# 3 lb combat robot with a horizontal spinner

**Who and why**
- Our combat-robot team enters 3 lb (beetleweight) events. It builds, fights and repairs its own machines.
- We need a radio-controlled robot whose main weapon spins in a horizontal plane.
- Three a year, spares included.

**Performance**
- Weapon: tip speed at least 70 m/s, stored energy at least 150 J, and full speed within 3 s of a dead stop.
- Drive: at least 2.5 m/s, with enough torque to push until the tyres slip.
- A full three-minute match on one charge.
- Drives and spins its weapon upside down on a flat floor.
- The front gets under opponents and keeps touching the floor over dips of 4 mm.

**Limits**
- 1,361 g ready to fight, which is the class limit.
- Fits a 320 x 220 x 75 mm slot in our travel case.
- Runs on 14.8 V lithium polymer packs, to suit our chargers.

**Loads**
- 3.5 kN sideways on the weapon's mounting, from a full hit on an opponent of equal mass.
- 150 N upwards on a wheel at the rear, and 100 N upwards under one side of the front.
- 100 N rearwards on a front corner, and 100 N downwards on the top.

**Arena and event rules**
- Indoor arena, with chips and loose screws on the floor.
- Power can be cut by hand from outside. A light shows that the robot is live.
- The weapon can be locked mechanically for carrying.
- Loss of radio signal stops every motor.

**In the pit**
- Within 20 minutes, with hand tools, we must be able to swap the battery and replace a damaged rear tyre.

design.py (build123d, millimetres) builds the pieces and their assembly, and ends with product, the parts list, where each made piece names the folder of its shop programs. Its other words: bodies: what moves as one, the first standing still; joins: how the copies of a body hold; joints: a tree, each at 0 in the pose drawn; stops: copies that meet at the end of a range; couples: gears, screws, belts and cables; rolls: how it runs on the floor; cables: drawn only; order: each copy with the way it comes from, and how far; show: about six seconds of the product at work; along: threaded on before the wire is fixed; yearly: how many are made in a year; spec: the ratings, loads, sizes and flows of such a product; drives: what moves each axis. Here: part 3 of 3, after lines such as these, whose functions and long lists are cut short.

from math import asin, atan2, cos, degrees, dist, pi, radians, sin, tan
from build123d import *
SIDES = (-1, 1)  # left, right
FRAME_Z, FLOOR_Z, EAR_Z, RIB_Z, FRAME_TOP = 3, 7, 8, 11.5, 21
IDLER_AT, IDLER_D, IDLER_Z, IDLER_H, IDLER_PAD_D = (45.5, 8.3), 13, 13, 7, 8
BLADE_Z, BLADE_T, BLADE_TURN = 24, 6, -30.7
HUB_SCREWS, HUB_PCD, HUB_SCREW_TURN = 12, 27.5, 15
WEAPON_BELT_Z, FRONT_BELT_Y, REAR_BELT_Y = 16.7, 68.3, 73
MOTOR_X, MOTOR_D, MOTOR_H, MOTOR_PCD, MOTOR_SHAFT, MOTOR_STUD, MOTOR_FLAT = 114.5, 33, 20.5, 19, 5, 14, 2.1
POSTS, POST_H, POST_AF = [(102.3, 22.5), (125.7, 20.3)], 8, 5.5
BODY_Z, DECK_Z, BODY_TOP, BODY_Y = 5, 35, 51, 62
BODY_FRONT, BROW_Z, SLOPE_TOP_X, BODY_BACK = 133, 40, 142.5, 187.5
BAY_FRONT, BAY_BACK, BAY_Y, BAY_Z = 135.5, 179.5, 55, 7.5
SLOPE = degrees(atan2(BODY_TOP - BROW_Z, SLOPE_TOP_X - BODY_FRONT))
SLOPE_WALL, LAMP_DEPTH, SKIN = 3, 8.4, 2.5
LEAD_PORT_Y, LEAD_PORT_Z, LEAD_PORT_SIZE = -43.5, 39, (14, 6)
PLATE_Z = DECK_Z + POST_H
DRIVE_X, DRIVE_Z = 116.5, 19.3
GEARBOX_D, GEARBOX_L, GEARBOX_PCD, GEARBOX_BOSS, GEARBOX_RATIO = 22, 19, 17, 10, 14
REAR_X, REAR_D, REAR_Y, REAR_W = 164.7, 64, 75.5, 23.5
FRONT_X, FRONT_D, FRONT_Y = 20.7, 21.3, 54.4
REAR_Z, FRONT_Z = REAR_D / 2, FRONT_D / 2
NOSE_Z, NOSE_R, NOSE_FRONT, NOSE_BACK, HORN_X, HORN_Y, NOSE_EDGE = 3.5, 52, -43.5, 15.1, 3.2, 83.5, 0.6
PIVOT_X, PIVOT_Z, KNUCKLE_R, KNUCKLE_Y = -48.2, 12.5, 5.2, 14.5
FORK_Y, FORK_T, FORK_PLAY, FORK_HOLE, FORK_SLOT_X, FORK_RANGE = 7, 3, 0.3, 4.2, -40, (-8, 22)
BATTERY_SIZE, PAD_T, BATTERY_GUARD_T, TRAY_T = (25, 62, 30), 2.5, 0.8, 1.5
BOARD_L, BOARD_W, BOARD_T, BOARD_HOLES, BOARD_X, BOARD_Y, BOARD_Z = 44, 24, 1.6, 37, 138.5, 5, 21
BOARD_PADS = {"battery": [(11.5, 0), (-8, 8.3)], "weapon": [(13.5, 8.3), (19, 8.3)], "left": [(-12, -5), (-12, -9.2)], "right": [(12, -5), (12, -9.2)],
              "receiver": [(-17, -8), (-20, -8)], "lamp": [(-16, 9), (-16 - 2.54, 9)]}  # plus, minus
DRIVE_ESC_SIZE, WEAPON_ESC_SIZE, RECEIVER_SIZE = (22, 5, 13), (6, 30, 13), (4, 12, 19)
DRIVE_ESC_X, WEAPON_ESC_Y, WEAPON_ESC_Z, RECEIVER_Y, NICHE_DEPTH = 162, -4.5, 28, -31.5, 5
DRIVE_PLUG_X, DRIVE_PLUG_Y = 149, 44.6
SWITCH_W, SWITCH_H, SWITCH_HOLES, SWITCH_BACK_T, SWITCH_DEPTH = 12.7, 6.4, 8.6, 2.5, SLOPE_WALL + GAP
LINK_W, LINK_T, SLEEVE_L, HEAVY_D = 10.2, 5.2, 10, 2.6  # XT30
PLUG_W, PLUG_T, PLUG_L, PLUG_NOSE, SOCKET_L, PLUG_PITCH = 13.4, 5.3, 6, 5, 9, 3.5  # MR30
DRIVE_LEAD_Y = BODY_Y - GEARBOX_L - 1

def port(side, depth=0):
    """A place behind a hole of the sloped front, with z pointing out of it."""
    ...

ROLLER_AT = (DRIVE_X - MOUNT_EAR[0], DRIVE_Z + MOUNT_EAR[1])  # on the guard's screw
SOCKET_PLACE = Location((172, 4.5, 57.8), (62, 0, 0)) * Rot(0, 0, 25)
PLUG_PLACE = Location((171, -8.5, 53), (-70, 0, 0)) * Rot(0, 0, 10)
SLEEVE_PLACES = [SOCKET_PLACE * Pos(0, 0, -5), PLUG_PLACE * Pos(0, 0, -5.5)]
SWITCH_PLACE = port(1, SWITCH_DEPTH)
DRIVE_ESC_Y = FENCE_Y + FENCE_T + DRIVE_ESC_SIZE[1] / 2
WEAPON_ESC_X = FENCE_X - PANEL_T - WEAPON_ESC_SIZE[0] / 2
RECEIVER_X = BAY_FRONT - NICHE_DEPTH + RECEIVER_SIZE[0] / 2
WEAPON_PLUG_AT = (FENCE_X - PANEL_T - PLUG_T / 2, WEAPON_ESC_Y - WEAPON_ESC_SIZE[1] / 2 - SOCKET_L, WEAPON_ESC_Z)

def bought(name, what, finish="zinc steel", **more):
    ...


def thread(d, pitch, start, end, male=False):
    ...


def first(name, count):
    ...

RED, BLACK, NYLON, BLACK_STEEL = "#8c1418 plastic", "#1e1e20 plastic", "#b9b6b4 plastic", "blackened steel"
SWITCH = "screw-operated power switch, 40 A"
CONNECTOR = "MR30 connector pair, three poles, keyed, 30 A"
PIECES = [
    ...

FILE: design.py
    # Its plain shank reaches through the sleeve and the inner bearing
    bought("Front axle", "hexagon bolt with shank M4 x 35, ISO 4014, 10.9", material="alloy steel 10.9", threads=[thread(4, 0.7, (0, 0, -21), (0, 0, -35), True)]),
    bought("Front washer", "ISO7089 M4"),
    bought("Rear wheel nut", "ISO7040 M5"),
    bought("Front wheel nut", "nylon-insert flange nut M4, zinc steel", material="steel", threads=[thread(4, 0.7, (0, 0, 0), (0, 0, 4.6))]),
    bought("Post insert", "INSERT M3x6", "brass"),
    bought("Post", "male-female hexagon standoff M3 x 8 + 6, 5.5 across flats, nickel-plated brass", "steel", material="brass",
           threads=[thread(3, 0.5, (0, 0, 0), (0, 0, -6), True), thread(3, 0.5, (0, 0, POST_H), (0, 0, POST_H - 6))]),
    bought("Battery", "lithium polymer pack 4S, 14.8 V, 650 mAh, 75 C, 62 x 30 x 25", "#30343c plastic", material="lithium polymer", grams=76),
    bought("Battery pad", "self-adhesive foam strip, 3 thick", "black rubber", material="foam"),
    bought("Weapon controller", "brushless speed controller 45 A, 4S, with current limit, low-voltage cut-off, brake and failsafe, sleeved", "#20242c plastic", material="circuit board", grams=8),
    bought("Drive controller", "reversing brushless speed controller 20 A, 4S, with current limit, low-voltage cut-off and failsafe, sleeved", "#20242c plastic", material="circuit board", grams=4),
    bought("Receiver", "radio receiver 2.4 GHz, 4 channels, 5 V 0.05 A, with ceramic aerial and failsafe, sleeved", "#2c4c8c plastic", material="circuit board", grams=2),
    bought("Power switch", SWITCH, "white plastic", material="nylon and copper", grams=1.7,
           threads=[thread(4, 0.7, (0, 0, 0), (0, 0, -5.5)), *[thread(2, 0.4, (0, s * SWITCH_HOLES / 2, -SWITCH_H), (0, s * SWITCH_HOLES / 2, 4.5 - SWITCH_H)) for s in SIDES]]),
    bought("Power switch screw", SWITCH, "copper", material="copper", grams=0.4, threads=[thread(4, 0.7, (0, 0, 0), (0, 0, -4.5), True)]),
    bought("Power lamp", "LED 5", "red plastic"),
    bought("Motor socket", CONNECTOR, "#d8a018 plastic", material="nylon and brass", grams=1),
    bought("Motor plug", CONNECTOR, "#d8a018 plastic", material="nylon and brass", grams=1),
    bought("Link socket", "XT30 socket, 30 A", "#d8a018 plastic", material="nylon and brass", grams=1),
    bought("Link plug", "XT30 plug, 30 A", "#d8a018 plastic", material="nylon and brass", grams=1),
    bought("Link sleeve", "heat-shrink sleeve 12 mm, adhesive-lined", "#2a2a2c plastic", material="polyolefin", grams=0.4),
    bought("Link tape", "gaffer tape, 18 wide", BLACK, material="fabric", grams=0.1),
]

NAMES = {-1: "left", 1: "right"}
X, Y, Z = [1, 0, 0], [0, 1, 0], [0, 0, 1]
BACK, LEFT, BELOW = [-1, 0, 0], [0, -1, 0], [0, 0, -1]


def own(side, *names, each=1):
    """One side's copies of pieces that stand on both sides."""
    return [f"{name}-{(side > 0) * each + k + 1}" for name in names for k in range(each)]


def handed(side, name):
    return f"{NAMES[side].title()} {name}-1"


# ---------------------------------------------------------------- wiring

def wire(d, colour, *way):
    return {"d": d, "finish": f"{colour} rubber", "through": [["frame", list(point), list(heading)] for point, heading in way]}


def pad(name, pole):
    u, v = BOARD_PADS[name][pole]
    return BOARD_X + BOARD_T + 0.3, BOARD_Y + u, BOARD_Z + v


def link_lead(sleeve, hand):
    """Where a lead leaves its XT30 and its sleeve, with their heading."""
    place = SLEEVE_PLACES[sleeve]
    return [((place * Pos(2 * hand, 0, -depth)).position, -Plane(place).z_dir) for depth in (0, SLEEVE_L)]

def wiring():
    esc_in = WEAPON_ESC_Y + WEAPON_ESC_SIZE[1] / 2
    drive_in, drive_out = DRIVE_ESC_X - DRIVE_ESC_SIZE[0] / 2, DRIVE_ESC_X + DRIVE_ESC_SIZE[0] / 2
    receiver_x, over, signal_z = RECEIVER_X + RECEIVER_SIZE[0] / 2, 45.5, 19
    switch_in, switch_out = [(SWITCH_PLACE * Pos(0, side * SWITCH_W / 2, -SWITCH_H / 2)).position for side in SIDES]
    wires = []
    for pole, colour in enumerate(("red", "black")):
        hand, x = 2 * pole - 1, 174.2 + 2.8 * pole
        wires.append(wire(HEAVY_D, colour, *link_lead(0, hand), ((x, 33, over), Y), ((x, 41, 37.5), BELOW), ((x, 33, 29.5), LEFT), ((x, BATTERY_SIZE[1] / 2, 29.5), LEFT)))
        x = 150.4 - 2.8 * pole
        onward = [((x, -4, over), Y), (switch_in, Y)] if pole == 0 else [((x, -20, over), Y), ((143.4, -8, 38.5), (-0.2, 0.5, -1)), (pad("battery", 1), (-0.6, 0.4, -1))]
        wires.append(wire(HEAVY_D, colour, *link_lead(1, hand), ((169 + 4 * pole, -32, over), LEFT), ((159.7 + 0.6 * pole, -41.3 - 3.4 * pole, over), BACK), ((x, -32, over), Y), *onward))
        wires.append(wire(HEAVY_D, colour, ((WEAPON_ESC_X, esc_in, WEAPON_ESC_Z + 2 - 4 * pole), Y), (pad("weapon", pole), (-1, 0.2 * pole, 0.4 * pole))))
        for side in SIDES:
            z = pad(NAMES[side], pole)[2]
            wires.append(wire(1.5, colour, ((drive_in, side * DRIVE_ESC_Y, z), BACK), ((145.3, side * 29.8, z), (0, -side, 0)), (pad(NAMES[side], pole), (-0.8, -side, 0))))
        wires.append(wire(1, colour, (pad("receiver", pole), (0.7, -1, 0.2)), ((142.6 - 0.6 * pole, -19 - 2 * pole, 14.2 - 1.2 * pole), LEFT), ((receiver_x, -29, 15.5 - 2 * pole), BACK)))
        lead = (port(-1, LAMP_DEPTH + 3) * Pos(0, -hand, 0)).position
        wires.append(wire(1, colour, (lead, (-0.5, 0.5, -0.7)), (pad("lamp", pole), (-0.8, 1, -0.4))))
    wires.append(wire(HEAVY_D, "red", (switch_out, Y), ((144, 42.2, 33.5), (0.25, 0, -1)), ((146, 34.2, 25.4), (0.1, -1, 0)), (pad("battery", 0), (-0.8, -1, -0.2))))
    for phase in (-1, 0, 1):
        x, y, lead_z = MOTOR_X + 3 * phase, LEAD_PORT_Y + 3.2 * phase, DECK_Z + POST_H - 2.9
        plug = (WEAPON_PLUG_AT[0], WEAPON_PLUG_AT[1] - PLUG_L, WEAPON_ESC_Z + PLUG_PITCH * phase)
        wires.append(wire(2.4, "black", ((x, -16.5, lead_z), LEFT), ((x, -24.5, lead_z), LEFT), ((BODY_FRONT + 1, y, LEAD_PORT_Z), (1, -0.3, -0.1)),
                          ((plug[0] - 7, y - 1.5 - 0.25 * phase, (LEAD_PORT_Z + plug[2]) / 2), (1, 0.1, 0.3 * phase - 0.8)), (plug, Y)))
        for side in SIDES:
            y, z = side * DRIVE_PLUG_Y, BAY_Z + PLUG_W / 2 + PLUG_PITCH * phase
            wires.append(wire(1.5, "black", ((DRIVE_X + 9.4, side * DRIVE_LEAD_Y, DRIVE_Z + 2 * phase), X), ((DRIVE_PLUG_X - PLUG_L, y, z), X)))
            wires.append(wire(1.5, "black", ((DRIVE_PLUG_X + SOCKET_L, y, z), X), ((drive_out, y, z), X), ((drive_out + 4.6, side * 40, z), (0, -side, 0)),
                              ((drive_out, side * DRIVE_ESC_Y, z), BACK)))
    wires.append(wire(1.2, "white", ((receiver_x, -DRIVE_ESC_Y, signal_z), X), ((drive_in, -DRIVE_ESC_Y, signal_z), X)))
    wires.append(wire(1.2, "white", ((receiver_x, -31, signal_z), X), ((147.5, -18, signal_z), Y), ((147.5, 15, signal_z), Y), ((146.5, 30, signal_z), Y), ((drive_in, DRIVE_ESC_Y, signal_z), X)))
    wires.append(wire(1.2, "white", ((receiver_x, -28, 25), X), ((WEAPON_ESC_X - WEAPON_ESC_SIZE[0] / 2, -17, 25), (1, 1, 0))))
    return wires


# ---------------------------------------------------------------- order of assembly

def put(names, way=None, travel=60):
    return {"put": names, **({"from": way, "travel": travel} if way else {})}


def group(name, steps, way, travel=60):
    return [{"group": name, "steps": steps}, put(["@" + name], way, travel)]


def looped(belt):
    return {"put": belt, "in_place": "wound"}


def side_steps(side):
    out, inward, name = [0, side, 0], [0, -side, 0], NAMES[side]
    shims, bushes, inner, outer = [own(side, piece, each=2) for piece in ("Front shim", "Rear bush", "Front bearing inner", "Front bearing outer")]
    return [
        put(own(side, "Guard insert"), out, 15),
        *group(f"{name} gearmotor", [put(own(side, "Gearbox", "Drive stator", "Drive rotor", "Drive shaft")), put(own(side, "Gearbox plate"), out, 20),
                                     put(own(side, "Gearbox screw", each=4), out, 20)], out),
        {"put": own(side, "Rear axle"), "path": [[0, -side * 54, 0], [0, 0, 40]]},
        put([handed(side, "brace")], out, 35), put(own(side, "Mount screw", each=3), out, 25),
        *group(f"{name} side arm", [put([handed(side, "arm")]), put(own(side, "Front sleeve"), out, 15), put(own(side, "Front axle"), inward, 45),
                                    put(own(side, "Roller inner", "Roller outer"), [1, 0, -1], 20)], Z),
        put(own(side, "Arm front screw", "Arm rear screw"), Z, 25), put(own(side, "Guard screw"), out, 30),
        put(own(side, "Front washer"), out, 35), put(shims[:1], out, 35),
        # Wheel and pulley are hung in the front belt, and slide onto their shafts together
        *group(f"{name} front drive", [put(own(side, "Front hub")), put(own(side, "Front tyre"), inward, 20), put([inner[0], outer[0]], inward, 20),
                                       put(own(side, "Front spacer"), out, 35), put([inner[1], outer[1]], out, 30),
                                       looped(own(side, "Front belt")), put(own(side, "Drive pulley"), BACK, 20)], out, 35),
        put(own(side, "Drive set screw"), X, 10), put(shims[1:], out, 15), put(own(side, "Front wheel nut"), out, 15),
        put(own(side, "Rear shim"), out, 35),
        *group(f"{name} rear pulley", [put(own(side, "Rear pulley")), put(bushes[:1], inward, 15), put(bushes[1:], out, 15)], out, 35),
        put(own(side, "Rear nut shim"), out, 25), put(own(side, "Rear wheel nut"), out, 25),
        # The rear belt is hooked over the drive pulley's flange and slid onto the open side of the rear pulley; gearmotor and arm are then set in their slots
        looped(own(side, "Rear belt")),
        put([handed(side, "strip")], out, 15), put(own(side, "Strip screw", each=3), out, 20),
        *group(f"{name} tread", [put(own(side, "Wheel core")), put(own(side, "Tread"), out, 30)], out, 35),
        put(own(side, "Wheel screw", each=4), out, 35),
        put([handed(side, "deck cover")], Z, 30), put(own(side, "Cover screw"), Z, 20),
        put(own(side, "Main bolt"), BELOW), put(own(side, "Main washer"), Z, 25), put(own(side, "Main nut"), Z, 25),
    ]


# The belts are endless, and are looped over their pulleys
# The tread is moulded round its core
INTO_SLOPE = [sin(radians(SLOPE)), 0, -cos(radians(SLOPE))]
ORDER = [
    put(["Frame-1"]), put(["Body-1"], Z), put(first("Post insert", 4), Z, 15),
    *side_steps(-1), *side_steps(1),
    put(["Nose-1"], Z, 30), put(first("Nose screw", 4), Z, 25),
    put(first("Fork", 2), BACK, 25), put(["Fork bolt-1"], Y, 45), put(["Fork nut-1"], LEFT, 15),
    put(["Idler spacer-1", "Spine screw-1"], Z, 20),
    *group("idler", [put(["Idler-1"]), put(["Idler bearing inner-1", "Idler bearing outer-1"], BELOW, 15)], Z, 20), put(["Idler axle-1"], Z, 25),
    put(first("Post", 4), Z, 20), put(["Lead guard-1"], Z, 20), put(["Thrust washer-1"], Z, 15),
    {"group": "weapon motor", "steps": [put(["Weapon motor base-1", "Weapon motor stator-1", "Weapon motor rotor-1"]), put(["Motor plate-1"], Z, 15),
                                        put(first("Motor screw", 4), Z, 15), put(["Weapon pulley-1"], BELOW, 20), put(["Pulley nut-1"], BELOW, 15), put(["Weapon set screw-1"], X, 20)]},
    # Blade and motor are hung in the belt at the bench, and lowered together; the motor is drawn back onto its posts once the axle is tight
    *group("weapon", [put(["Hub-1"]), put(["Blade bearing inner-1", "Blade bearing outer-1"], BELOW, 25), put(["Hub flange-1"], Z, 15), put(["Blade-1"], Z, 15),
                      put(["Hub cap-1"], Z, 15), put(first("Hub screw", HUB_SCREWS), Z, 25), looped(["Weapon belt-1"]), put(["@weapon motor"], Z, 30)], Z),
    put(["Axle washer-1"], Z, 10), put(["Blade axle-1"], Z, 40), put(["Axle nut-1"], BELOW, 15), put(first("Plate screw", 4), Z, 15),
    *[step for side in SIDES for step in (
        {"group": f"{NAMES[side]} plug", "steps": [put(own(side, "Motor socket")), put(own(side, "Motor plug"), BACK, 10)]},
        {"put": [f"@{NAMES[side]} plug"], "path": [[0, -side * 8.3, 0], [2, 0, 0], [0, 0, 50]]})],
    {"put": ["Receiver-1"], "path": [[17.5, 0, 0], [0, 0, 45]]}, put(first("Drive controller", 2), Z, 50),
    {"put": ["Power lamp-1"], "path": [[10 * v for v in INTO_SLOPE], [4, 0, 0], [0, 0, 30]]},
    {"group": "electronics", "steps": [put(["Carrier-1"]), put(["Power board-1"], LEFT), put(first("Board screw", 2), X, 25),
                                       put(["Power switch-1", "Power switch screw-1"], [-v for v in INTO_SLOPE], 15), put(first("Switch mount screw", 2), INTO_SLOPE, 7),
                                       put(["Weapon controller-1"], Z, 25), put(["Motor socket-3"], LEFT, 15)]},
    {"put": ["@electronics"], "path": [[13, 0, 0], [0, 0, 50]]}, put(first("Carrier screw", 2), BELOW, 15),
    {"put": ["Motor plug-3"], "path": [[0, -8, 0], [0, 0, 35]]},
    put(["Battery pad-1"], Z), *group("battery", [put(["Battery-1"]), put(["Battery guard-1"], X, 35)], Z), put(["Link tray-1"], Z, 25),
    put(["Lid-1"], Z, 25), put(first("Lid screw", 6), Z, 20), put(["Link tape-1"], Z, 10),
    *group("robot lead", [put(["Link plug-1"]), put(["Link sleeve-2"], list(-Plane(PLUG_PLACE).z_dir), 15)], Z, 25),
    *group("battery lead", [put(["Link socket-1"]), put(["Link sleeve-1"], list(-Plane(SOCKET_PLACE).z_dir), 15)], Z, 25),
]


def hinge(name, at, axis, **more):
    return {"name": name, "type": "hinge", "on": "frame", "moves": name, "at": list(at), "axis": axis, **more}


BODIES = {
    "frame": ["Frame-1"],
    "blade": ["Blade-1", "Hub-1", "Hub flange-1", "Hub cap-1", *first("Hub screw", HUB_SCREWS), "Blade bearing outer-1"],
    "weapon motor": ["Weapon motor rotor-1", "Weapon pulley-1", "Weapon set screw-1", "Pulley nut-1"],
    "idler": ["Idler-1", "Idler bearing outer-1"],
}
JOINTS = [hinge("blade", (0, 0, BLADE_Z), Z), hinge("weapon motor", (MOTOR_X, 0, PLATE_Z), Z), hinge("idler", (*IDLER_AT, RIB_Z), Z)]
COUPLES = [{"follows": "weapon motor", "drive": "blade", "between": ["Weapon pulley-1", "Hub-1"], "belt": "Weapon belt-1"},
           {"follows": "idler", "drive": "blade", "between": ["Idler-1", "Hub-1"], "belt": "Weapon belt-1"}]
# Every thread in metal that has no nylon-insert nut is set with thread-locker, which only the spine screw's join names
JOINS = [["Blade bearing outer-1", "Hub-1", "press"], ["Idler bearing outer-1", "Idler-1", "press"], ["Spine screw-1", "Frame-1", "glue"],
         *[[insert, "Body-1", "press"] for insert in first("Post insert", 4) + first("Guard insert", 2)],
         ["Battery pad-1", "Body-1", "glue"], ["Receiver-1", "Body-1", "glue"], ["Power lamp-1", "Body-1", "glue"],
         ["Weapon controller-1", "Carrier-1", "glue"], ["Motor socket-3", "Carrier-1", "glue"], ["Motor socket-3", "Weapon controller-1", "solder"],
         ["Link tape-1", "Lid-1", "glue"], ["Link sleeve-1", "Link socket-1", "glue"], ["Link sleeve-2", "Link plug-1", "glue"]]
# Blade: 1300 KV on 14.8 V through 1:2.12 gives 9,000 rpm without load: 83 m/s at the tooth, and 220 J. 14 A gives 0.2 N m, and the controller's limit of 22 A 0.31 N m.
DRIVES = [{"joint": "blade", "by": ["Weapon motor stator-1", "Weapon motor rotor-1"], "rated": 0.2, "peak": 0.31, "speed": 54000}]
STOPS = []
for side, name in NAMES.items():
    BODIES |= {
        f"{name} fork": own(side, "Fork"),
        f"{name} wheel": [*own(side, "Wheel core", "Tread", "Rear pulley"), *own(side, "Wheel screw", each=4), *own(side, "Rear bush", each=2)],
        f"{name} front wheel": [*own(side, "Front hub", "Front tyre"), *own(side, "Front bearing outer", each=2)],
        f"{name} pulley": own(side, "Drive shaft", "Drive pulley", "Drive set screw"),
        f"{name} rotor": own(side, "Drive rotor"),
        f"{name} roller": own(side, "Roller outer"),
    }
    JOINTS += [
        hinge(f"{name} fork", (PIVOT_X, side * FORK_Y, PIVOT_Z), Y, range=list(FORK_RANGE), holds_by="load", lifted=True),
        hinge(f"{name} wheel", (REAR_X, side * REAR_Y, REAR_Z), Y), hinge(f"{name} front wheel", (FRONT_X, side * FRONT_Y, FRONT_Z), Y),
        hinge(f"{name} pulley", (DRIVE_X, side * BODY_Y, DRIVE_Z), Y), hinge(f"{name} rotor", (DRIVE_X, side * DRIVE_LEAD_Y, DRIVE_Z), Y),
        hinge(f"{name} roller", (ROLLER_AT[0], side * FRONT_BELT_Y, ROLLER_AT[1]), Y),
    ]
    STOPS += [{"joint": f"{name} fork", "at": end, "between": [*own(side, "Fork"), "Nose-1"]} for end in FORK_RANGE]
    COUPLES += [
        {"follows": f"{name} pulley", "drive": f"{name} wheel", "between": own(side, "Drive pulley", "Rear pulley"), "belt": own(side, "Rear belt")[0]},
        {"follows": f"{name} front wheel", "drive": f"{name} pulley", "between": own(side, "Front hub", "Drive pulley"), "belt": own(side, "Front belt")[0]},
        {"follows": f"{name} roller", "drive": f"{name} pulley", "between": own(side, "Roller outer", "Drive pulley"), "belt": own(side, "Front belt")[0], "crossed": True},
        {"follows": f"{name} rotor", "drive": f"{name} pulley", "ratio": GEARBOX_RATIO, "between": own(side, "Drive rotor", "Drive shaft"), "unit": True},
    ]
    JOINS += [[*own(side, "Tread", "Wheel core"), "overmould"], [*own(side, "Front tyre", "Front hub"), "press"], [*own(side, "Drive controller"), "Body-1", "glue"],
              [*own(side, "Motor socket"), "Body-1", "glue"], [*own(side, "Rear axle"), "Body-1", "press"],
              *[[ring, *own(side, hub), "press"] for bearing, hub in (("Rear bush", "Rear pulley"), ("Front bearing outer", "Front hub")) for ring in own(side, bearing, each=2)]]
    # Wheels: 2300 KV on 14.8 V through 14:1 and 16:45 gives 860 rpm and 2.9 m/s; 2.5 A gives 0.3 N m, and the limit of 4 A 0.49 N m; the tyres slip at 0.21.
    DRIVES += [{"joint": f"{name} wheel", "by": own(side, "Drive stator", "Drive rotor"), "rated": 0.3, "peak": 0.49, "speed": 5160}]

product = {
    "name": "3 lb combat robot with horizontal spinner",
    "yearly": 3,  # hand-built: the robot and its spares
    "pieces": {name: piece for entry in PIECES for name, piece in entry.items()},
    "bodies": BODIES,
    "joins": JOINS,
    "joints": JOINTS,
    "stops": STOPS,
    "couples": COUPLES,
    "drives": DRIVES,
    "rolls": {"along": BACK, "wheels": [[f"{name} wheel", *own(side, "Tread")] for side, name in NAMES.items()]
              + [[f"{name} front wheel", *own(side, "Front tyre")] for side, name in NAMES.items()]},
    # 14.8 V rail, 10 A on average and 30 A at the peak: battery, XT30 link, screw switch, 40 A fuse and power board, all in 1.3 mm2 wire. It also lights the lamp.
    #   Weapon motor: 45 A controller set to 22 A, three leads of 1.3 mm2. Each drive motor: 20 A controller set to 4 A, supply and three leads of 0.5 mm2.
    # 5 V rail, 0.05 A, from the board's regulator: the receiver. A twin lead, signal and return, runs from it to each controller.
    # Each motor has a keyed MR30 plug, which passes through the body's wall. The other leads are soldered at the bench into one loom, which comes out with the carrier.
    "cables": wiring(),
    "order": ORDER,
    # The forks have no drive: they ride over the floor and under an opponent
    "show": [
        {"move": {"blade": -540}, "seconds": 1.2},
        {"move": {"blade": -1980, "roll": 220}, "seconds": 1.8, "steady": True},
        {"move": {"blade": -2700, "left fork": 18, "right fork": 18}, "seconds": 0.9, "steady": True},
        {"move": {"blade": -3240, "left fork": 0, "right fork": 0}, "seconds": 0.7, "steady": True},
        {"move": {"blade": -3960, "roll": 0}, "seconds": 1.6},
    ],
    "spec": {
        "grams": 1361,
        "size": [284, 198, 64],
        "volts": 14.8,
        # A hit on an opponent of the same mass, at the axle; a shove on a wheel, on a horn and on the lid
        "loads": [{"on": "Blade axle-1", "newtons": 3500, "way": Y, "at": [0, 0, BLADE_Z + BLADE_T / 2]},
                  {"on": "Tread-1", "newtons": 150, "way": Z}, {"on": "Front tyre-1", "newtons": 100, "way": Z},
                  {"on": "Nose-1", "newtons": 100, "way": X, "at": [0, 8 - HORN_Y, PIVOT_Z]}, {"on": "Lid-1", "newtons": 100, "way": BELOW}],
    },
}
